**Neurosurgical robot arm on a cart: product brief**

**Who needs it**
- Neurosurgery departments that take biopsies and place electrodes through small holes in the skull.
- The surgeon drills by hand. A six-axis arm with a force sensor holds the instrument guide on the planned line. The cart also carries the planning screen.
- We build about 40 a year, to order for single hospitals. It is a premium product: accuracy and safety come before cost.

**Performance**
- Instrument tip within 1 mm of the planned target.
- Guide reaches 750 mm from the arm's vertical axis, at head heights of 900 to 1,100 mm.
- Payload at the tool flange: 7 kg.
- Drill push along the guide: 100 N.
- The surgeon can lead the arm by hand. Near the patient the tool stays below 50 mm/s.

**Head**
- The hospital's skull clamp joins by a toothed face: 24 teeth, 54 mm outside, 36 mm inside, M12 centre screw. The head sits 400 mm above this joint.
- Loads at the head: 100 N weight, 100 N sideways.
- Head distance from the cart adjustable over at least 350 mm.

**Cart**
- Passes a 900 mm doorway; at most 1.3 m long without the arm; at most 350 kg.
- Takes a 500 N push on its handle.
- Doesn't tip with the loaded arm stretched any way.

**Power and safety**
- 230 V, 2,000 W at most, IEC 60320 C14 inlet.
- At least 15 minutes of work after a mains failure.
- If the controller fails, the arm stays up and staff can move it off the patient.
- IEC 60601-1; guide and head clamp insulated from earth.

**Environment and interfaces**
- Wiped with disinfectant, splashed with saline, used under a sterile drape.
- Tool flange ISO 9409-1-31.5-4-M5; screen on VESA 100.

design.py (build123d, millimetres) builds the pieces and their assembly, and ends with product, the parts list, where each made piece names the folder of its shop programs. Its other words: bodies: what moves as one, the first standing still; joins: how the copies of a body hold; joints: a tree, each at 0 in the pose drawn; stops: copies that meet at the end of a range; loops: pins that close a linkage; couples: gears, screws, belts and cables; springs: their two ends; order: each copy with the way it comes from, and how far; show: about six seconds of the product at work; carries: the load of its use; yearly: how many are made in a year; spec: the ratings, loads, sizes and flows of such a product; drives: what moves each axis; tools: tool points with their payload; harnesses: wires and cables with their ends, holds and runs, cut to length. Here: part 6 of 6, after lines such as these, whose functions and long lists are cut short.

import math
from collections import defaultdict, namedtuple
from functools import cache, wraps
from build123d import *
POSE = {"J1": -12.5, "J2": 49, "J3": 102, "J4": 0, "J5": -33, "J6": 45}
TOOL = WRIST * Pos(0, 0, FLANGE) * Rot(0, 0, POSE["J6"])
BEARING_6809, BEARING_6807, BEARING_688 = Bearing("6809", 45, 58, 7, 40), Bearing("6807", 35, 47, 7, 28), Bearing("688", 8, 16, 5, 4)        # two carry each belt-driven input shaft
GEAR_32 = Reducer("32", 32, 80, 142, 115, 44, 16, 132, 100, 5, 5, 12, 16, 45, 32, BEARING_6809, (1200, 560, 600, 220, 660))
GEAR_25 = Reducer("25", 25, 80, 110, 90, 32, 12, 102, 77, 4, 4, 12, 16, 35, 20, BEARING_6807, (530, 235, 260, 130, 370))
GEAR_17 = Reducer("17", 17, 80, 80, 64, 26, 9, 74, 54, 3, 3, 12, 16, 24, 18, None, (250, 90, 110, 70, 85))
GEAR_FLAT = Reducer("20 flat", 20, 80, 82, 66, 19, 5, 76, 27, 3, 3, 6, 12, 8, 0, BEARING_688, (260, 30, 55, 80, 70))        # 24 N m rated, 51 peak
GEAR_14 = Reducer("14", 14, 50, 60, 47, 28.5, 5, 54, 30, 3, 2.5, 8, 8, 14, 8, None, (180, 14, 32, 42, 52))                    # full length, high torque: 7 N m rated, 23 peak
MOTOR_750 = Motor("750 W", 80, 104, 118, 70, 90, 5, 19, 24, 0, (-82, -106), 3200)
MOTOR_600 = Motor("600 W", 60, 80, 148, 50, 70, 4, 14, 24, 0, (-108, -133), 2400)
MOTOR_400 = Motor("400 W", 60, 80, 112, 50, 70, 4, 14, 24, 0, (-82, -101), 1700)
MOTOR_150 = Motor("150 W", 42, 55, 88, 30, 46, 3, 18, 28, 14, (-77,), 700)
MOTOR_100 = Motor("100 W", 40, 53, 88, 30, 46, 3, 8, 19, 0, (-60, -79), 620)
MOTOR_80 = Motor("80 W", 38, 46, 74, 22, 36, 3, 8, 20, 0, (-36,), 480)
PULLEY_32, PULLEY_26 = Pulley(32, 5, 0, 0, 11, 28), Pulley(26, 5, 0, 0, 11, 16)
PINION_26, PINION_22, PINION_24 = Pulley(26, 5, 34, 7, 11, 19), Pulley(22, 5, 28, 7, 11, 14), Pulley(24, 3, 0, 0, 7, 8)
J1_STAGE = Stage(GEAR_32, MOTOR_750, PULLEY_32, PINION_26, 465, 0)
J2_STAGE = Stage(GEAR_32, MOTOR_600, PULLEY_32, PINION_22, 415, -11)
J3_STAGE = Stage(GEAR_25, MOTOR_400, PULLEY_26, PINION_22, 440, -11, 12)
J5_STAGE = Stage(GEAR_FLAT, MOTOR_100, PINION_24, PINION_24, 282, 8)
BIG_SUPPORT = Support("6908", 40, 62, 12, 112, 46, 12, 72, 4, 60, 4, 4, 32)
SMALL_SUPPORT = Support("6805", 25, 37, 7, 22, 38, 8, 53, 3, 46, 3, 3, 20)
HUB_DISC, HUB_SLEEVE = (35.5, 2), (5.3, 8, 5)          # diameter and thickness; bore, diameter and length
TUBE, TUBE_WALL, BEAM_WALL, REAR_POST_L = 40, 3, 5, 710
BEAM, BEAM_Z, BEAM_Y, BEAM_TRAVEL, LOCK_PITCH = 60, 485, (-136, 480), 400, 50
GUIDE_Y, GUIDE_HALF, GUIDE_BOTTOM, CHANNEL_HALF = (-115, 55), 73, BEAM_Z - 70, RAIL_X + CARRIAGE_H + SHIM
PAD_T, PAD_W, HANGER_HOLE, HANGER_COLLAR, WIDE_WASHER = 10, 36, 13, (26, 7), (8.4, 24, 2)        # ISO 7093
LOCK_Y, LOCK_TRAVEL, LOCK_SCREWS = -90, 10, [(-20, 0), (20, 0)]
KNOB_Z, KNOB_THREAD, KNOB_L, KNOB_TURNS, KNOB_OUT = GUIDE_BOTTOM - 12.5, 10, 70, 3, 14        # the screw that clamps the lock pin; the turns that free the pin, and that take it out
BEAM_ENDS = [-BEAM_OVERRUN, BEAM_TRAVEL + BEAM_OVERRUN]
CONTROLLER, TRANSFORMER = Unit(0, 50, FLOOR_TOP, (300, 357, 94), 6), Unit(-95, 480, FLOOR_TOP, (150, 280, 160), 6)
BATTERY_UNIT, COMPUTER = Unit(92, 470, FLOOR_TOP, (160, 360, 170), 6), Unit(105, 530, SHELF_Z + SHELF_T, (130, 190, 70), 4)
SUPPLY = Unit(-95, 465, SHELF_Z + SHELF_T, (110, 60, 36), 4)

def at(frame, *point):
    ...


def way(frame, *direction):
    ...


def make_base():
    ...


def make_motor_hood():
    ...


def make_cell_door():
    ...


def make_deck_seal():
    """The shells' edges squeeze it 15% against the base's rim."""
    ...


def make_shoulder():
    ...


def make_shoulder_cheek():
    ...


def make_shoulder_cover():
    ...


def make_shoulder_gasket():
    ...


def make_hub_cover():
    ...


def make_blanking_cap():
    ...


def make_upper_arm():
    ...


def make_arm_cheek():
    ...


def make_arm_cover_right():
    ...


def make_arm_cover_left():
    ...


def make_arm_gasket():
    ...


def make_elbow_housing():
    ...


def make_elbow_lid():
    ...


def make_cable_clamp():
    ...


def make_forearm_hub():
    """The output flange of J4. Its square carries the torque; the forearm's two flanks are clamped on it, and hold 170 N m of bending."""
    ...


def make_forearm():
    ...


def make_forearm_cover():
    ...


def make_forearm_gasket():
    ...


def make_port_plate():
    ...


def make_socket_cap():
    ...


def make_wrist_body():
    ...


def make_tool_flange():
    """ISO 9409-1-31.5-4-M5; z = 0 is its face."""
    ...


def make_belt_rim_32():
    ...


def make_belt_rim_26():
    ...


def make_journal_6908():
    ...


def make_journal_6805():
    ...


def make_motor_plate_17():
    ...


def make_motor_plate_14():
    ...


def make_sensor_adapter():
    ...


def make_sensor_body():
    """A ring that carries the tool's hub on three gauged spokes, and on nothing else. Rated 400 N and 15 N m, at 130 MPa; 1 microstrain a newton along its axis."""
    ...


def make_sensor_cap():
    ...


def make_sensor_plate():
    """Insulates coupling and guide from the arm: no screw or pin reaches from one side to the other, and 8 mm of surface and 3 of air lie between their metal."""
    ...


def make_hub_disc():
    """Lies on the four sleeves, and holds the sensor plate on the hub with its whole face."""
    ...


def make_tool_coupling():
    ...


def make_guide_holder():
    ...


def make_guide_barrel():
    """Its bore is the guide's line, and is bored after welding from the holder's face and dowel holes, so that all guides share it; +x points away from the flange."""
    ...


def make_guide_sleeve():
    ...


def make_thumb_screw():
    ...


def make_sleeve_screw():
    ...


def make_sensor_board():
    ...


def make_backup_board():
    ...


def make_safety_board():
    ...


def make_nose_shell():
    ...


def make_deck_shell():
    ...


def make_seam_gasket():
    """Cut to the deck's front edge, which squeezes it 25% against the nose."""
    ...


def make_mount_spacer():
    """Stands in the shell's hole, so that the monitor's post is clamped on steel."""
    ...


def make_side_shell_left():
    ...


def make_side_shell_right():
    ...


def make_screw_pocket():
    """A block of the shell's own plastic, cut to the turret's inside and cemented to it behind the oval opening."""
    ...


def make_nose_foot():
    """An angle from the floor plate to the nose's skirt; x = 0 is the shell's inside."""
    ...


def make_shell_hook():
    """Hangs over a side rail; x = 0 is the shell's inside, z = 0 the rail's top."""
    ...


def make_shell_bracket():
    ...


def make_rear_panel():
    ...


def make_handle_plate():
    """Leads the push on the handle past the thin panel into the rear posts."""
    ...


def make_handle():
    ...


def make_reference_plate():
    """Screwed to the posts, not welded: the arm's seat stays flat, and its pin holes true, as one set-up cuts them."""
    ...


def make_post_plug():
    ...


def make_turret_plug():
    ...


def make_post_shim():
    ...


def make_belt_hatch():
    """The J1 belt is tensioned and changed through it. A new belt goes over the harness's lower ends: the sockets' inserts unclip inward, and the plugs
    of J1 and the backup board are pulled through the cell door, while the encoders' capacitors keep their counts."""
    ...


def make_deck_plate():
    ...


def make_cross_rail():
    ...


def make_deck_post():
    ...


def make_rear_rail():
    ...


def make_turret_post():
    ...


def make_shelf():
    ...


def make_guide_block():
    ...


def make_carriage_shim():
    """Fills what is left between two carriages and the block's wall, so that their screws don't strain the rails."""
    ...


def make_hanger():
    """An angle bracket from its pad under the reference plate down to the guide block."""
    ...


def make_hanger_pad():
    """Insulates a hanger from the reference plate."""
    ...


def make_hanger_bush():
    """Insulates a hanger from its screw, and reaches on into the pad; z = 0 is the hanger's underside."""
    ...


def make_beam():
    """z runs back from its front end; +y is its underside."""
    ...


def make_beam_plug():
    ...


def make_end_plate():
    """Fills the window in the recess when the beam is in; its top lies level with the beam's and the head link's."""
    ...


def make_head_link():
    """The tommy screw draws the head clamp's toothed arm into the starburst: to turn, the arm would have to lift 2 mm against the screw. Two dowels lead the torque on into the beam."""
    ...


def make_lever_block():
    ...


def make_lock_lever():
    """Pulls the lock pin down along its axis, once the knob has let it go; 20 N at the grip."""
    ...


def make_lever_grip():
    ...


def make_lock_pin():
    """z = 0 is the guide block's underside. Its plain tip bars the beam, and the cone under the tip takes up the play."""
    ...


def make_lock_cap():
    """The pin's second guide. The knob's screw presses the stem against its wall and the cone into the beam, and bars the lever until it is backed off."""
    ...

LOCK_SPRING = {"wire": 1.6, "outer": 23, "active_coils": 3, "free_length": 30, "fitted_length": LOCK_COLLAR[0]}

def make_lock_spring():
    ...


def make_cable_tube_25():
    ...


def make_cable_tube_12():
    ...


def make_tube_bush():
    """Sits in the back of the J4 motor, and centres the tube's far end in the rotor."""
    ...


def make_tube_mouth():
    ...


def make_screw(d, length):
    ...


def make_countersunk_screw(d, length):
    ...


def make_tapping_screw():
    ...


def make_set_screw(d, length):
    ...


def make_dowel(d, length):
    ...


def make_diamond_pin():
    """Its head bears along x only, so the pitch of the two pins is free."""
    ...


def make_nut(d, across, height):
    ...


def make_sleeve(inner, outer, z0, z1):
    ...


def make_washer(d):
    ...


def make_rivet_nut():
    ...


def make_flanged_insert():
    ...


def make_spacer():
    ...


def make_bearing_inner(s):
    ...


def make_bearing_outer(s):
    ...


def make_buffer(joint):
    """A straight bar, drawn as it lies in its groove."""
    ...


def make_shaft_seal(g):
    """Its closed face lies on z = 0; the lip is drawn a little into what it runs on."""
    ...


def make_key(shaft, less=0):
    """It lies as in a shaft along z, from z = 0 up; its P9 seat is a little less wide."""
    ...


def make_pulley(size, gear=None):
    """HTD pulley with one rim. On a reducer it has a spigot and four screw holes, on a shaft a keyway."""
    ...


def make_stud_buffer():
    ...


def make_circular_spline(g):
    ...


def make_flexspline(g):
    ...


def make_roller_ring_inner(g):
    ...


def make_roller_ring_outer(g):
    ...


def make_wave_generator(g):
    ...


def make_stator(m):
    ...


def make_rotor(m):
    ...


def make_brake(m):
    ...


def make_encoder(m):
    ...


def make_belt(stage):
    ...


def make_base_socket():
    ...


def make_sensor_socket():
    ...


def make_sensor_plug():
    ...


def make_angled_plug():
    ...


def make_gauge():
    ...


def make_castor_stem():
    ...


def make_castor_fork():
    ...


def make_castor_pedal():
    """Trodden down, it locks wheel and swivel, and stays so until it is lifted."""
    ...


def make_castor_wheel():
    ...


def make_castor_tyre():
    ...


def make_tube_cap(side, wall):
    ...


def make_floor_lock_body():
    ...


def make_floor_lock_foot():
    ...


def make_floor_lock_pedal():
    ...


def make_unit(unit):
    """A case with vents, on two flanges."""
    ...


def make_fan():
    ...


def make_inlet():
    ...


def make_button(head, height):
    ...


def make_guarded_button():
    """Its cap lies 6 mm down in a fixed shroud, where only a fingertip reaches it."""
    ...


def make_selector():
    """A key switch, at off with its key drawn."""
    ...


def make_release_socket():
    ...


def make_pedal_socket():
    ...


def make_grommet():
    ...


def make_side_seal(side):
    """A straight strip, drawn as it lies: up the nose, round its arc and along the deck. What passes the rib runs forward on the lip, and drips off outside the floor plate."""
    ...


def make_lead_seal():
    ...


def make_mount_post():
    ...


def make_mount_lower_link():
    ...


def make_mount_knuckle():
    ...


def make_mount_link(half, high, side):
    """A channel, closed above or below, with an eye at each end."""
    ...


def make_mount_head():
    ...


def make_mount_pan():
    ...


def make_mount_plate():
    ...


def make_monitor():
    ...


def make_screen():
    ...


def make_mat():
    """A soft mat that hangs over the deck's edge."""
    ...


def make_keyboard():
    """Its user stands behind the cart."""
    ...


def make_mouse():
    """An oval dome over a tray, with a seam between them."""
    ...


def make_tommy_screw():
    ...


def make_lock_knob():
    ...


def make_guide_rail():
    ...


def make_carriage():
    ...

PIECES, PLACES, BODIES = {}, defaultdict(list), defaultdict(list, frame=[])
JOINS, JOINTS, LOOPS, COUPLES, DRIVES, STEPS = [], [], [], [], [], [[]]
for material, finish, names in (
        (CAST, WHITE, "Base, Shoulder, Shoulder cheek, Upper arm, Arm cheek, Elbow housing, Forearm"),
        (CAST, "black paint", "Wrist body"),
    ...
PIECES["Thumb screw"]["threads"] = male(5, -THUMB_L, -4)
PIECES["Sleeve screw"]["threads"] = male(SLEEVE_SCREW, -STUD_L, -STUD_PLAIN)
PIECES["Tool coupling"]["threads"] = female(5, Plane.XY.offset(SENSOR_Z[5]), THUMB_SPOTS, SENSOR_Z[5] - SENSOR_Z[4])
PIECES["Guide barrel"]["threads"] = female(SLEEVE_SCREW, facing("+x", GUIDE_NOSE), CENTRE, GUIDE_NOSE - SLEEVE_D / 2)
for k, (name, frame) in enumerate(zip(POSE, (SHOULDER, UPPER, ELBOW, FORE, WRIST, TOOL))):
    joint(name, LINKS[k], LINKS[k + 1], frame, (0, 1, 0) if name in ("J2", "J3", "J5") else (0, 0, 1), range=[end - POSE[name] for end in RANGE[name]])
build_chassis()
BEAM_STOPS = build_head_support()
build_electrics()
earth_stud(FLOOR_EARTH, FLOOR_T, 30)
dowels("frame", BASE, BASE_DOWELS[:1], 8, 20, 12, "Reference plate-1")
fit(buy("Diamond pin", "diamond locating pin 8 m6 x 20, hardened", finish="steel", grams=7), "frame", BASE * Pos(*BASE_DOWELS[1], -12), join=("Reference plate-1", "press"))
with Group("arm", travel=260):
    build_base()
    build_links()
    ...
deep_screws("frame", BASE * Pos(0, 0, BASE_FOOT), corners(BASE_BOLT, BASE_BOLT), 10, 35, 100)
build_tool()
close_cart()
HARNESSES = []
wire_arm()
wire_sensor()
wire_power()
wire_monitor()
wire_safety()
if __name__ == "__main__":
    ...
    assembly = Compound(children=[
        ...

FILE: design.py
        *[place * make_rear_rail() for place in PLACES["Rear rail"]],  # Rear rail
        *[place * make_cross_rail() for place in PLACES["Cross rail"]],  # Cross rail
        *[place * make_deck_post() for place in PLACES["Deck post"]],  # Deck post
        *[place * make_reference_plate() for place in PLACES["Reference plate"]],  # Reference plate
        *[place * make_deck_plate() for place in PLACES["Deck plate"]],  # Deck plate
        *[place * make_turret_post() for place in PLACES["Turret post"]],  # Turret post
        *[place * make_belt_hatch() for place in PLACES["Belt hatch"]],  # Belt hatch
        *[place * make_guide_block() for place in PLACES["Guide block"]],  # Guide block
        *[place * make_beam() for place in PLACES["Beam"]],  # Beam
        *[place * make_beam_plug() for place in PLACES["Beam plug"]],  # Beam plug
        *[place * make_lock_pin() for place in PLACES["Lock pin"]],  # Lock pin
        *[place * make_lock_spring() for place in PLACES["Lock spring"]],  # Lock spring
        *[place * make_lock_cap() for place in PLACES["Lock cap"]],  # Lock cap
        *[place * make_hanger() for place in PLACES["Hanger"]],  # Hanger
        *[place * make_hanger_pad() for place in PLACES["Hanger pad"]],  # Hanger pad
        *[place * make_hanger_bush() for place in PLACES["Hanger bush"]],  # Hanger bush
        *[place * make_shelf() for place in PLACES["Shelf"]],  # Shelf
        *[place * make_safety_board() for place in PLACES["Safety board"]],  # Safety board
        *[place * make_base() for place in PLACES["Base"]],  # Base
        *[place * make_backup_board() for place in PLACES["Backup board"]],  # Backup board
        *[place * make_shoulder() for place in PLACES["Shoulder"]],  # Shoulder
        *[place * make_cable_tube_25() for place in PLACES["Cable tube 25"]],  # Cable tube 25
        *[place * make_belt_rim_32() for place in PLACES["Belt rim 32"]],  # Belt rim 32
        *[place * make_upper_arm() for place in PLACES["Upper arm"]],  # Upper arm
        *[place * make_journal_6908() for place in PLACES["Journal 6908"]],  # Journal 6908
        *[place * make_shoulder_cheek() for place in PLACES["Shoulder cheek"]],  # Shoulder cheek
        *[place * make_elbow_housing() for place in PLACES["Elbow housing"]],  # Elbow housing
        *[place * make_motor_plate_17() for place in PLACES["Motor plate 17"]],  # Motor plate 17
        *[place * make_arm_cheek() for place in PLACES["Arm cheek"]],  # Arm cheek
        *[place * make_belt_rim_26() for place in PLACES["Belt rim 26"]],  # Belt rim 26
        *[place * make_forearm() for place in PLACES["Forearm"]],  # Forearm
        *[place * make_cable_tube_12() for place in PLACES["Cable tube 12"]],  # Cable tube 12
        *[place * make_forearm_hub() for place in PLACES["Forearm hub"]],  # Forearm hub
        *[place * make_wrist_body() for place in PLACES["Wrist body"]],  # Wrist body
        *[place * make_journal_6805() for place in PLACES["Journal 6805"]],  # Journal 6805
        *[place * make_motor_plate_14() for place in PLACES["Motor plate 14"]],  # Motor plate 14
        *[place * make_tool_flange() for place in PLACES["Tool flange"]],  # Tool flange
        *[place * make_shoulder_gasket() for place in PLACES["Shoulder gasket"]],  # Shoulder gasket
        *[place * make_shoulder_cover() for place in PLACES["Shoulder cover"]],  # Shoulder cover
        *[place * make_hub_cover() for place in PLACES["Hub cover"]],  # Hub cover
        *[place * make_arm_gasket() for place in PLACES["Arm gasket"]],  # Arm gasket
        *[place * make_arm_cover_right() for place in PLACES["Arm cover right"]],  # Arm cover right
        *[place * make_arm_cover_left() for place in PLACES["Arm cover left"]],  # Arm cover left
        *[place * make_elbow_lid() for place in PLACES["Elbow lid"]],  # Elbow lid
        *[place * make_forearm_gasket() for place in PLACES["Forearm gasket"]],  # Forearm gasket
        *[place * make_forearm_cover() for place in PLACES["Forearm cover"]],  # Forearm cover
        *[place * make_blanking_cap() for place in PLACES["Blanking cap"]],  # Blanking cap
        *[place * make_port_plate() for place in PLACES["Port plate"]],  # Port plate
        *[place * make_socket_cap() for place in PLACES["Socket cap"]],  # Socket cap
        *[place * make_motor_hood() for place in PLACES["Motor hood"]],  # Motor hood
        *[place * make_cell_door() for place in PLACES["Cell door"]],  # Cell door
        *[place * make_sensor_adapter() for place in PLACES["Sensor adapter"]],  # Sensor adapter
        *[place * make_sensor_board() for place in PLACES["Sensor board"]],  # Sensor board
        *[place * make_sensor_body() for place in PLACES["Sensor body"]],  # Sensor body
        *[place * make_sensor_cap() for place in PLACES["Sensor cap"]],  # Sensor cap
        *[place * make_sensor_plate() for place in PLACES["Sensor plate"]],  # Sensor plate
        *[place * make_hub_disc() for place in PLACES["Hub disc"]],  # Hub disc
        *[place * make_tool_coupling() for place in PLACES["Tool coupling"]],  # Tool coupling
        *[place * make_guide_holder() for place in PLACES["Guide holder"]],  # Guide holder
        *[place * make_guide_barrel() for place in PLACES["Guide barrel"]],  # Guide barrel
        *[place * make_thumb_screw() for place in PLACES["Thumb screw"]],  # Thumb screw
        *[place * make_guide_sleeve() for place in PLACES["Guide sleeve"]],  # Guide sleeve
        *[place * make_sleeve_screw() for place in PLACES["Sleeve screw"]],  # Sleeve screw
        *[place * make_cable_clamp() for place in PLACES["Cable clamp"]],  # Cable clamp
        *[place * make_nose_shell() for place in PLACES["Nose shell"]],  # Nose shell
        *[place * make_nose_foot() for place in PLACES["Nose foot"]],  # Nose foot
        *[place * make_screw_pocket() for place in PLACES["Screw pocket"]],  # Screw pocket
        *[place * make_end_plate() for place in PLACES["End plate"]],  # End plate
        *[place * make_head_link() for place in PLACES["Head link"]],  # Head link
        *[place * make_deck_shell() for place in PLACES["Deck shell"]],  # Deck shell
        *[place * make_rear_panel() for place in PLACES["Rear panel"]],  # Rear panel
        *[place * make_handle_plate() for place in PLACES["Handle plate"]],  # Handle plate
        *[place * make_handle() for place in PLACES["Handle"]],  # Handle
        *[place * make_side_shell_left() for place in PLACES["Side shell left"]],  # Side shell left
        *[place * make_shell_hook() for place in PLACES["Shell hook"]],  # Shell hook
        *[place * make_shell_bracket() for place in PLACES["Shell bracket"]],  # Shell bracket
        *[place * make_side_shell_right() for place in PLACES["Side shell right"]],  # Side shell right
        *[place * make_post_plug() for place in PLACES["Post plug"]],  # Post plug
        *[place * make_post_shim() for place in PLACES["Post shim"]],  # Post shim
        *[place * make_turret_plug() for place in PLACES["Turret plug"]],  # Turret plug
        *[place * make_lever_block() for place in PLACES["Lever block"]],  # Lever block
        *[place * make_lock_lever() for place in PLACES["Lock lever"]],  # Lock lever
        *[place * make_lever_grip() for place in PLACES["Lever grip"]],  # Lever grip
        *[place * make_carriage_shim() for place in PLACES["Carriage shim"]],  # Carriage shim
        *[place * make_deck_seal() for place in PLACES["Deck seal"]],  # Deck seal
        *[place * make_seam_gasket() for place in PLACES["Seam gasket"]],  # Seam gasket
        *[place * make_mount_spacer() for place in PLACES["Mount spacer"]],  # Mount spacer
        *[place * make_tube_bush() for place in PLACES["Tube bush"]],  # Tube bush
        *[place * make_tube_mouth() for place in PLACES["Tube mouth"]],  # Tube mouth
        *[place * make_tube_cap(TUBE, TUBE_WALL) for place in PLACES["Tube cap 40"]],  # Tube cap 40
        *[place * make_rivet_nut() for place in PLACES["Rivet nut"]],  # Rivet nut
        *[place * make_castor_stem() for place in PLACES["Castor stem"]],  # Castor stem
        *[place * make_castor_fork() for place in PLACES["Castor fork"]],  # Castor fork
        *[place * make_castor_wheel() for place in PLACES["Castor wheel"]],  # Castor wheel
        *[place * make_castor_tyre() for place in PLACES["Castor tyre"]],  # Castor tyre
        *[place * make_nut(16, 24, 14.8) for place in PLACES["Nut M16"]],  # Nut M16
        *[place * make_tube_cap(BEAM, BEAM_WALL) for place in PLACES["Tube cap 60"]],  # Tube cap 60
        *[place * make_guide_rail() for place in PLACES["Guide rail"]],  # Guide rail
        *[place * make_carriage() for place in PLACES["Carriage"]],  # Carriage
        *[place * make_unit(CONTROLLER) for place in PLACES["Controller"]],  # Controller
        *[place * make_unit(TRANSFORMER) for place in PLACES["Transformer"]],  # Transformer
        *[place * make_unit(BATTERY_UNIT) for place in PLACES["Battery unit"]],  # Battery unit
        *[place * make_unit(COMPUTER) for place in PLACES["Computer"]],  # Computer
        *[place * make_unit(SUPPLY) for place in PLACES["Power supply"]],  # Power supply
        *[place * make_spacer() for place in PLACES["Spacer"]],  # Spacer
        *[place * make_washer(5) for place in PLACES["Washer M5"]],  # Washer M5
        *[place * make_sleeve(*WIDE_WASHER[:2], 0, WIDE_WASHER[2]) for place in PLACES["Wide washer M8"]],  # Wide washer M8
        *[place * make_screw(5, 30) for place in PLACES["Earth stud M5x30"]],  # Earth stud M5x30
        *[place * make_sleeve(5.3, 10, 0, 0.6) for place in PLACES["Toothed lock washer"]],  # Toothed lock washer
        *[place * make_nut(5, 8, 4.7) for place in PLACES["Earth nut"]],  # Earth nut
        *[place * make_dowel(8, 20) for place in PLACES["Dowel 8x20"]],  # Dowel 8x20
        *[place * make_stator(MOTOR_750) for place in PLACES["Stator 750 W"]],  # Stator 750 W
        *[place * make_rotor(MOTOR_750) for place in PLACES["Rotor 750 W"]],  # Rotor 750 W
        *[place * make_brake(MOTOR_750) for place in PLACES["Brake 750 W"]],  # Brake 750 W
        *[place * make_encoder(MOTOR_750) for place in PLACES["Encoder 750 W"]],  # Encoder 750 W
        *[place * make_set_screw(4, 6) for place in PLACES["Set screw M4x6"]],  # Set screw M4x6
        *[place * make_set_screw(4, 4) for place in PLACES["Grease plug"]],  # Grease plug
        *[place * make_stud_buffer() for place in PLACES["Stud buffer"]],  # Stud buffer
        *[place * make_circular_spline(GEAR_32) for place in PLACES["Circular spline 32"]],  # Circular spline 32
        *[place * make_roller_ring_inner(GEAR_32) for place in PLACES["Roller ring inner 32"]],  # Roller ring inner 32
        *[place * make_roller_ring_outer(GEAR_32) for place in PLACES["Roller ring outer 32"]],  # Roller ring outer 32
        *[place * make_flexspline(GEAR_32) for place in PLACES["Flexspline 32"]],  # Flexspline 32
        *[place * make_wave_generator(GEAR_32) for place in PLACES["Wave generator 32"]],  # Wave generator 32
        *[place * make_belt(J1_STAGE) for place in PLACES["J1 belt"]],  # J1 belt
        *[place * make_bearing_outer(BIG_SUPPORT) for place in PLACES["Bearing 6908 outer"]],  # Bearing 6908 outer
        *[place * make_bearing_inner(BIG_SUPPORT) for place in PLACES["Bearing 6908 inner"]],  # Bearing 6908 inner
        *[place * make_sensor_socket() for place in PLACES["Sensor socket"]],  # Sensor socket
        *[place * make_dowel(6, 16) for place in PLACES["Dowel 6x16"]],  # Dowel 6x16
        *[place * make_stator(MOTOR_600) for place in PLACES["Stator 600 W"]],  # Stator 600 W
        *[place * make_rotor(MOTOR_600) for place in PLACES["Rotor 600 W"]],  # Rotor 600 W
        *[place * make_brake(MOTOR_600) for place in PLACES["Brake 600 W"]],  # Brake 600 W
        *[place * make_encoder(MOTOR_600) for place in PLACES["Encoder 600 W"]],  # Encoder 600 W
        *[place * make_washer(4) for place in PLACES["Washer M4"]],  # Washer M4
        *[place * make_belt(J2_STAGE) for place in PLACES["J2 belt"]],  # J2 belt
        *[place * make_circular_spline(GEAR_25) for place in PLACES["Circular spline 25"]],  # Circular spline 25
        *[place * make_roller_ring_inner(GEAR_25) for place in PLACES["Roller ring inner 25"]],  # Roller ring inner 25
        *[place * make_roller_ring_outer(GEAR_25) for place in PLACES["Roller ring outer 25"]],  # Roller ring outer 25
        *[place * make_flexspline(GEAR_25) for place in PLACES["Flexspline 25"]],  # Flexspline 25
        *[place * make_wave_generator(GEAR_25) for place in PLACES["Wave generator 25"]],  # Wave generator 25
        *[place * make_stator(MOTOR_150) for place in PLACES["Stator 150 W"]],  # Stator 150 W
        *[place * make_rotor(MOTOR_150) for place in PLACES["Rotor 150 W"]],  # Rotor 150 W
        *[place * make_brake(MOTOR_150) for place in PLACES["Brake 150 W"]],  # Brake 150 W
        *[place * make_encoder(MOTOR_150) for place in PLACES["Encoder 150 W"]],  # Encoder 150 W
        *[place * make_countersunk_screw(3, 10) for place in PLACES["Countersunk screw M3x10"]],  # Countersunk screw M3x10
        *[place * make_circular_spline(GEAR_17) for place in PLACES["Circular spline 17"]],  # Circular spline 17
        *[place * make_roller_ring_inner(GEAR_17) for place in PLACES["Roller ring inner 17"]],  # Roller ring inner 17
        *[place * make_roller_ring_outer(GEAR_17) for place in PLACES["Roller ring outer 17"]],  # Roller ring outer 17
        *[place * make_flexspline(GEAR_17) for place in PLACES["Flexspline 17"]],  # Flexspline 17
        *[place * make_wave_generator(GEAR_17) for place in PLACES["Wave generator 17"]],  # Wave generator 17
        *[place * make_stator(MOTOR_400) for place in PLACES["Stator 400 W"]],  # Stator 400 W
        *[place * make_rotor(MOTOR_400) for place in PLACES["Rotor 400 W"]],  # Rotor 400 W
        *[place * make_brake(MOTOR_400) for place in PLACES["Brake 400 W"]],  # Brake 400 W
        *[place * make_encoder(MOTOR_400) for place in PLACES["Encoder 400 W"]],  # Encoder 400 W
        *[place * make_belt(J3_STAGE) for place in PLACES["J3 belt"]],  # J3 belt
        *[place * make_stator(MOTOR_100) for place in PLACES["Stator 100 W"]],  # Stator 100 W
        *[place * make_rotor(MOTOR_100) for place in PLACES["Rotor 100 W"]],  # Rotor 100 W
        *[place * make_brake(MOTOR_100) for place in PLACES["Brake 100 W"]],  # Brake 100 W
        *[place * make_encoder(MOTOR_100) for place in PLACES["Encoder 100 W"]],  # Encoder 100 W
        *[place * make_washer(3) for place in PLACES["Washer M3"]],  # Washer M3
        *[place * make_circular_spline(GEAR_FLAT) for place in PLACES["Circular spline 20 flat"]],  # Circular spline 20 flat
        *[place * make_roller_ring_inner(GEAR_FLAT) for place in PLACES["Roller ring inner 20 flat"]],  # Roller ring inner 20 flat
        *[place * make_roller_ring_outer(GEAR_FLAT) for place in PLACES["Roller ring outer 20 flat"]],  # Roller ring outer 20 flat
        *[place * make_flexspline(GEAR_FLAT) for place in PLACES["Flexspline 20 flat"]],  # Flexspline 20 flat
        *[place * make_wave_generator(GEAR_FLAT) for place in PLACES["Wave generator 20 flat"]],  # Wave generator 20 flat
        *[place * make_belt(J5_STAGE) for place in PLACES["J5 belt"]],  # J5 belt
        *[place * make_bearing_outer(SMALL_SUPPORT) for place in PLACES["Bearing 6805 outer"]],  # Bearing 6805 outer
        *[place * make_bearing_inner(SMALL_SUPPORT) for place in PLACES["Bearing 6805 inner"]],  # Bearing 6805 inner
        *[place * make_dowel(5, 12) for place in PLACES["Dowel 5x12"]],  # Dowel 5x12
        *[place * make_stator(MOTOR_80) for place in PLACES["Stator 80 W"]],  # Stator 80 W
        *[place * make_rotor(MOTOR_80) for place in PLACES["Rotor 80 W"]],  # Rotor 80 W
        *[place * make_brake(MOTOR_80) for place in PLACES["Brake 80 W"]],  # Brake 80 W
        *[place * make_encoder(MOTOR_80) for place in PLACES["Encoder 80 W"]],  # Encoder 80 W
        *[place * make_circular_spline(GEAR_14) for place in PLACES["Circular spline 14"]],  # Circular spline 14
        *[place * make_roller_ring_inner(GEAR_14) for place in PLACES["Roller ring inner 14"]],  # Roller ring inner 14
        *[place * make_roller_ring_outer(GEAR_14) for place in PLACES["Roller ring outer 14"]],  # Roller ring outer 14
        *[place * make_flexspline(GEAR_14) for place in PLACES["Flexspline 14"]],  # Flexspline 14
        *[place * make_wave_generator(GEAR_14) for place in PLACES["Wave generator 14"]],  # Wave generator 14
        *[place * make_dowel(3, 8) for place in PLACES["Dowel 3x8"]],  # Dowel 3x8
        *[place * make_tapping_screw() for place in PLACES["Tapping screw"]],  # Tapping screw
        *[place * make_sleeve(3, 4, -4, 0) for place in PLACES["Insert M3"]],  # Insert M3
        *[place * make_sleeve(2.7, 5, 0, 1.5) for place in PLACES["Board spacer"]],  # Board spacer
        *[place * make_gauge() for place in PLACES["Strain gauge"]],  # Strain gauge
        *[place * make_angled_plug() for place in PLACES["Angled plug"]],  # Angled plug
        *[place * make_sensor_plug() for place in PLACES["Sensor plug"]],  # Sensor plug
        *[place * make_flanged_insert() for place in PLACES["Flanged insert M5"]],  # Flanged insert M5
        *[place * make_sleeve(*HUB_SLEEVE[:2], 0, HUB_SLEEVE[2]) for place in PLACES["Hub sleeve"]],  # Hub sleeve
        *[place * make_grommet() for place in PLACES["Grommet"]],  # Grommet
        *[place * make_mount_post() for place in PLACES["Mount post"]],  # Mount post
        *[place * make_mount_lower_link() for place in PLACES["Mount lower link"]],  # Mount lower link
        *[place * make_mount_knuckle() for place in PLACES["Mount knuckle"]],  # Mount knuckle
        *[place * make_mount_link(22, 19, 1) for place in PLACES["Mount upper link"]],  # Mount upper link
        *[place * make_mount_link(17.5, 10, -1) for place in PLACES["Mount level link"]],  # Mount level link
        *[place * make_mount_head() for place in PLACES["Mount head"]],  # Mount head
        *[place * make_mount_pan() for place in PLACES["Mount pan"]],  # Mount pan
        *[place * make_mount_plate() for place in PLACES["Mount plate"]],  # Mount plate
        *[place * make_monitor() for place in PLACES["Monitor"]],  # Monitor
        *[place * make_screen() for place in PLACES["Screen"]],  # Screen
        *[place * make_screw(5, 16) for place in PLACES["Earth stud M5x16"]],  # Earth stud M5x16
        *[place * make_fan() for place in PLACES["Fan"]],  # Fan
        *[place * make_nut(4, 7, 3.2) for place in PLACES["Nut M4"]],  # Nut M4
        *[place * make_inlet() for place in PLACES["Mains inlet"]],  # Mains inlet
        *[place * make_nut(3, 5.5, 2.4) for place in PLACES["Nut M3"]],  # Nut M3
        *[place * make_button(40, 32) for place in PLACES["Stop button"]],  # Stop button
        *[place * make_nut(22, 27, 4) for place in PLACES["Panel nut M22"]],  # Panel nut M22
        *[place * make_button(24, 19) for place in PLACES["Reset button"]],  # Reset button
        *[place * make_pedal_socket() for place in PLACES["Pedal socket"]],  # Pedal socket
        *[place * make_nut(16, 19, 4) for place in PLACES["Panel nut M16"]],  # Panel nut M16
        *[place * make_mat() for place in PLACES["Mat"]],  # Mat
        *[place * make_keyboard() for place in PLACES["Keyboard"]],  # Keyboard
        *[place * make_mouse() for place in PLACES["Mouse"]],  # Mouse
        *[place * make_castor_pedal() for place in PLACES["Castor pedal"]],  # Castor pedal
        *[place * make_floor_lock_body() for place in PLACES["Floor lock body"]],  # Floor lock body
        *[place * make_floor_lock_foot() for place in PLACES["Floor lock foot"]],  # Floor lock foot
        *[place * make_floor_lock_pedal() for place in PLACES["Floor lock pedal"]],  # Floor lock pedal
        *[place * make_diamond_pin() for place in PLACES["Diamond pin"]],  # Diamond pin
        *[place * make_pulley(PULLEY_32, GEAR_32) for place in PLACES["Pulley 32"]],  # Pulley 32
        *[place * make_pulley(PULLEY_26, GEAR_25) for place in PLACES["Pulley 26"]],  # Pulley 26
        *[place * make_pulley(PINION_26) for place in PLACES["Motor pulley 26"]],  # Motor pulley 26
        *[place * make_pulley(PINION_22) for place in PLACES["Motor pulley 22"]],  # Motor pulley 22
        *[place * make_pulley(PINION_24) for place in PLACES["Motor pulley 24"]],  # Motor pulley 24
        *[place * make_key(19) for place in PLACES["Key 6"]],  # Key 6
        *[place * make_key(14) for place in PLACES["Key 5"]],  # Key 5
        *[place * make_key(8) for place in PLACES["Key 3"]],  # Key 3
        *[place * make_bearing_outer(BEARING_6809) for place in PLACES["Bearing 6809 outer"]],  # Bearing 6809 outer
        *[place * make_bearing_inner(BEARING_6809) for place in PLACES["Bearing 6809 inner"]],  # Bearing 6809 inner
        *[place * make_bearing_outer(BEARING_6807) for place in PLACES["Bearing 6807 outer"]],  # Bearing 6807 outer
        *[place * make_bearing_inner(BEARING_6807) for place in PLACES["Bearing 6807 inner"]],  # Bearing 6807 inner
        *[place * make_bearing_outer(BEARING_688) for place in PLACES["Bearing 688 outer"]],  # Bearing 688 outer
        *[place * make_bearing_inner(BEARING_688) for place in PLACES["Bearing 688 inner"]],  # Bearing 688 inner
        *[place * make_shaft_seal(GEAR_32) for place in PLACES["Shaft seal 115"]],  # Shaft seal 115

        *[place * make_shaft_seal(GEAR_25) for place in PLACES["Shaft seal 90"]],  # Shaft seal 90
        *[place * make_shaft_seal(GEAR_17) for place in PLACES["Shaft seal 64"]],  # Shaft seal 64
        *[place * make_buffer("J2") for place in PLACES["J2 buffer"]],  # J2 buffer
        *[place * make_buffer("J3") for place in PLACES["J3 buffer"]],  # J3 buffer
        *[place * make_buffer("J5") for place in PLACES["J5 buffer"]],  # J5 buffer
        *[place * make_base_socket() for place in PLACES["Base power socket"]],  # Base power socket
        *[place * make_base_socket() for place in PLACES["Base signal socket"]],  # Base signal socket
        *[place * make_release_socket() for place in PLACES["Release socket"]],  # Release socket
        *[place * make_selector() for place in PLACES["Brake selector"]],  # Brake selector
        *[place * make_guarded_button() for place in PLACES["Release button"]],  # Release button
        *[place * make_button(24, 19) for place in PLACES["System switch"]],  # System switch
        *[place * make_tommy_screw() for place in PLACES["Tommy screw"]],  # Tommy screw
        *[place * make_lock_knob() for place in PLACES["Lock knob"]],  # Lock knob
        *[place * make_lead_seal() for place in PLACES["Lead seal"]],  # Lead seal
        *[place * make_side_seal(1) for place in PLACES["Side seal left"]],  # Side seal left
        *[place * make_side_seal(-1) for place in PLACES["Side seal right"]],  # Side seal right
        *[place * make_countersunk_screw(4, 10) for place in PLACES["Countersunk screw M4x10"]],  # Countersunk screw M4x10
        *[place * make_countersunk_screw(6, 30) for place in PLACES["Countersunk screw M6x30"]],  # Countersunk screw M6x30
        *[place * make_dowel(4, 10) for place in PLACES["Dowel 4x10"]],  # Dowel 4x10
        *[place * make_dowel(5, 16) for place in PLACES["Dowel 5x16"]],  # Dowel 5x16
        *[place * make_dowel(5, 20) for place in PLACES["Dowel 5x20"]],  # Dowel 5x20
        *[place * make_dowel(8, 14) for place in PLACES["Dowel 8x14"]],  # Dowel 8x14
        *[place * make_dowel(12, 28) for place in PLACES["Dowel 12x28"]],  # Dowel 12x28
        *[place * make_dowel(16, 32) for place in PLACES["Dowel 16x32"]],  # Dowel 16x32
        *[place * make_screw(4, 8) for place in PLACES["Screw M4x8"]],  # Screw M4x8
        *[place * make_screw(4, 16) for place in PLACES["Screw M4x16"]],  # Screw M4x16
        *[place * make_screw(5, 12) for place in PLACES["Screw M5x12"]],  # Screw M5x12
        *[place * make_screw(5, 16) for place in PLACES["Screw M5x16"]],  # Screw M5x16
        *[place * make_screw(4, 12) for place in PLACES["Screw M4x12"]],  # Screw M4x12
        *[place * make_screw(8, 20) for place in PLACES["Screw M8x20"]],  # Screw M8x20
        *[place * make_screw(6, 12) for place in PLACES["Screw M6x12"]],  # Screw M6x12
        *[place * make_screw(3, 6) for place in PLACES["Screw M3x6"]],  # Screw M3x6
        *[place * make_screw(3, 10) for place in PLACES["Screw M3x10"]],  # Screw M3x10
        *[place * make_screw(5, 25) for place in PLACES["Screw M5x25"]],  # Screw M5x25
        *[place * make_screw(4, 14) for place in PLACES["Screw M4x14"]],  # Screw M4x14
        *[place * make_screw(6, 16) for place in PLACES["Screw M6x16"]],  # Screw M6x16
        *[place * make_screw(6, 20) for place in PLACES["Screw M6x20"]],  # Screw M6x20
        *[place * make_screw(6, 30) for place in PLACES["Screw M6x30"]],  # Screw M6x30
        *[place * make_screw(4, 20) for place in PLACES["Screw M4x20"]],  # Screw M4x20
        *[place * make_screw(3, 20) for place in PLACES["Screw M3x20"]],  # Screw M3x20
        *[place * make_screw(3, 14) for place in PLACES["Screw M3x14"]],  # Screw M3x14
        *[place * make_screw(3, 8) for place in PLACES["Screw M3x8"]],  # Screw M3x8
        *[place * make_screw(3, 16) for place in PLACES["Screw M3x16"]],  # Screw M3x16
        *[place * make_screw(4, 10) for place in PLACES["Screw M4x10"]],  # Screw M4x10
        *[place * make_screw(10, 35) for place in PLACES["Screw M10x35"]],  # Screw M10x35
        *[place * make_screw(2.5, 8) for place in PLACES["Screw M2.5x8"]],  # Screw M2.5x8
        *[place * make_screw(5, 20) for place in PLACES["Screw M5x20"]],  # Screw M5x20
        *[place * make_screw(5, 40) for place in PLACES["Screw M5x40"]],  # Screw M5x40
        *[place * make_screw(5, 55) for place in PLACES["Screw M5x55"]],  # Screw M5x55
        *[place * make_screw(4, 30) for place in PLACES["Screw M4x30"]],  # Screw M4x30
        *[place * make_screw(2.5, 12) for place in PLACES["Screw M2.5x12"]],  # Screw M2.5x12
        *[place * make_screw(5, 30) for place in PLACES["Screw M5x30"]],  # Screw M5x30
        *[place * make_screw(5, 35) for place in PLACES["Screw M5x35"]],  # Screw M5x35
        *[place * make_screw(8, 16) for place in PLACES["Screw M8x16"]],  # Screw M8x16
        *[place * make_screw(8, 30) for place in PLACES["Screw M8x30"]],  # Screw M8x30
        *[place * make_screw(8, 40) for place in PLACES["Screw M8x40"]],  # Screw M8x40
    ])


def joint_move(*angles):
    return dict(zip(POSE, angles))


product = {
    "name": "Neurosurgical robot on a cart",
    "yearly": 40,
    "pieces": PIECES,
    "bodies": dict(BODIES),
    "joins": JOINS,
    "joints": JOINTS,
    "couples": COUPLES,
    "drives": DRIVES,
    "loops": LOOPS,
    "stops": [{"joint": "beam", "at": BEAM_ENDS[0], "between": [BEAM_STOPS[0], "Guide block-1"]}, {"joint": "beam", "at": BEAM_ENDS[1], "between": [BEAM_STOPS[1], "Guide block-1"]},
              {"joint": "lock", "at": 0, "between": ["Lock pin-1", "Beam-1"]}, {"joint": "lock", "at": LOCK_TRAVEL, "between": ["Lock pin-1", "Lock cap-1"]}],
    "springs": [{"copy": "Lock spring-1", "from": ["frame", (0, LOCK_Y, GUIDE_BOTTOM)], "to": ["lock", (0, LOCK_Y, GUIDE_BOTTOM + LOCK_SPRING["fitted_length"])]}],
    "tools": [{"on": "Tool flange-1", "at": at(TOOL, 0, 0, 0), "payload_kg": 7}],
    "carries": [{"on": ["Head link-1"], "newtons": 100}],        # the head in its clamp
    "harnesses": HARNESSES,
    "order": STEPS[0],
    "show": [
        {"move": {"knob": 360 * KNOB_TURNS}, "seconds": 0.3},
        {"move": {"lock": LOCK_TRAVEL}, "seconds": 0.2},
        {"move": {"beam": 5 * LOCK_PITCH, **joint_move(55, -45, -25, 0, 75, -45)}, "seconds": 1.2},
        {"move": {"lock": 0}, "seconds": 0.2},
        {"move": {"knob": 0, **joint_move(21, 2, -17, -36, 14, -45)}, "seconds": 1.2},
        {"move": joint_move(15, 7, -13, -39, 4, -48), "seconds": 0.7},
        {"move": joint_move(8, -3, 1, 32, -16, -30), "seconds": 1.2},
        {"move": joint_move(14, 9, -2, 36, -23, -28), "seconds": 0.7},
        {"move": joint_move(0, 0, 0, 0, 0, 0), "seconds": 1}],
    "spec": {"grams": 255000, "volts": 230, "watts": 2000, "mates": [["Tool flange-1", "PCD 31.5"], ["Mount plate-1", "VESA 100"]],
             "loads": [{"on": "Handle-1", "newtons": 500, "way": (0, -1, 0)}, {"on": "Guide barrel-1", "newtons": 100, "way": way(TOOL, 1, 0, 0)},
                       {"on": "Head link-1", "newtons": 100, "way": (1, 0, 0), "at": (0, BEAM_Y[0] - 60, BEAM_Z + 400)}]},
}
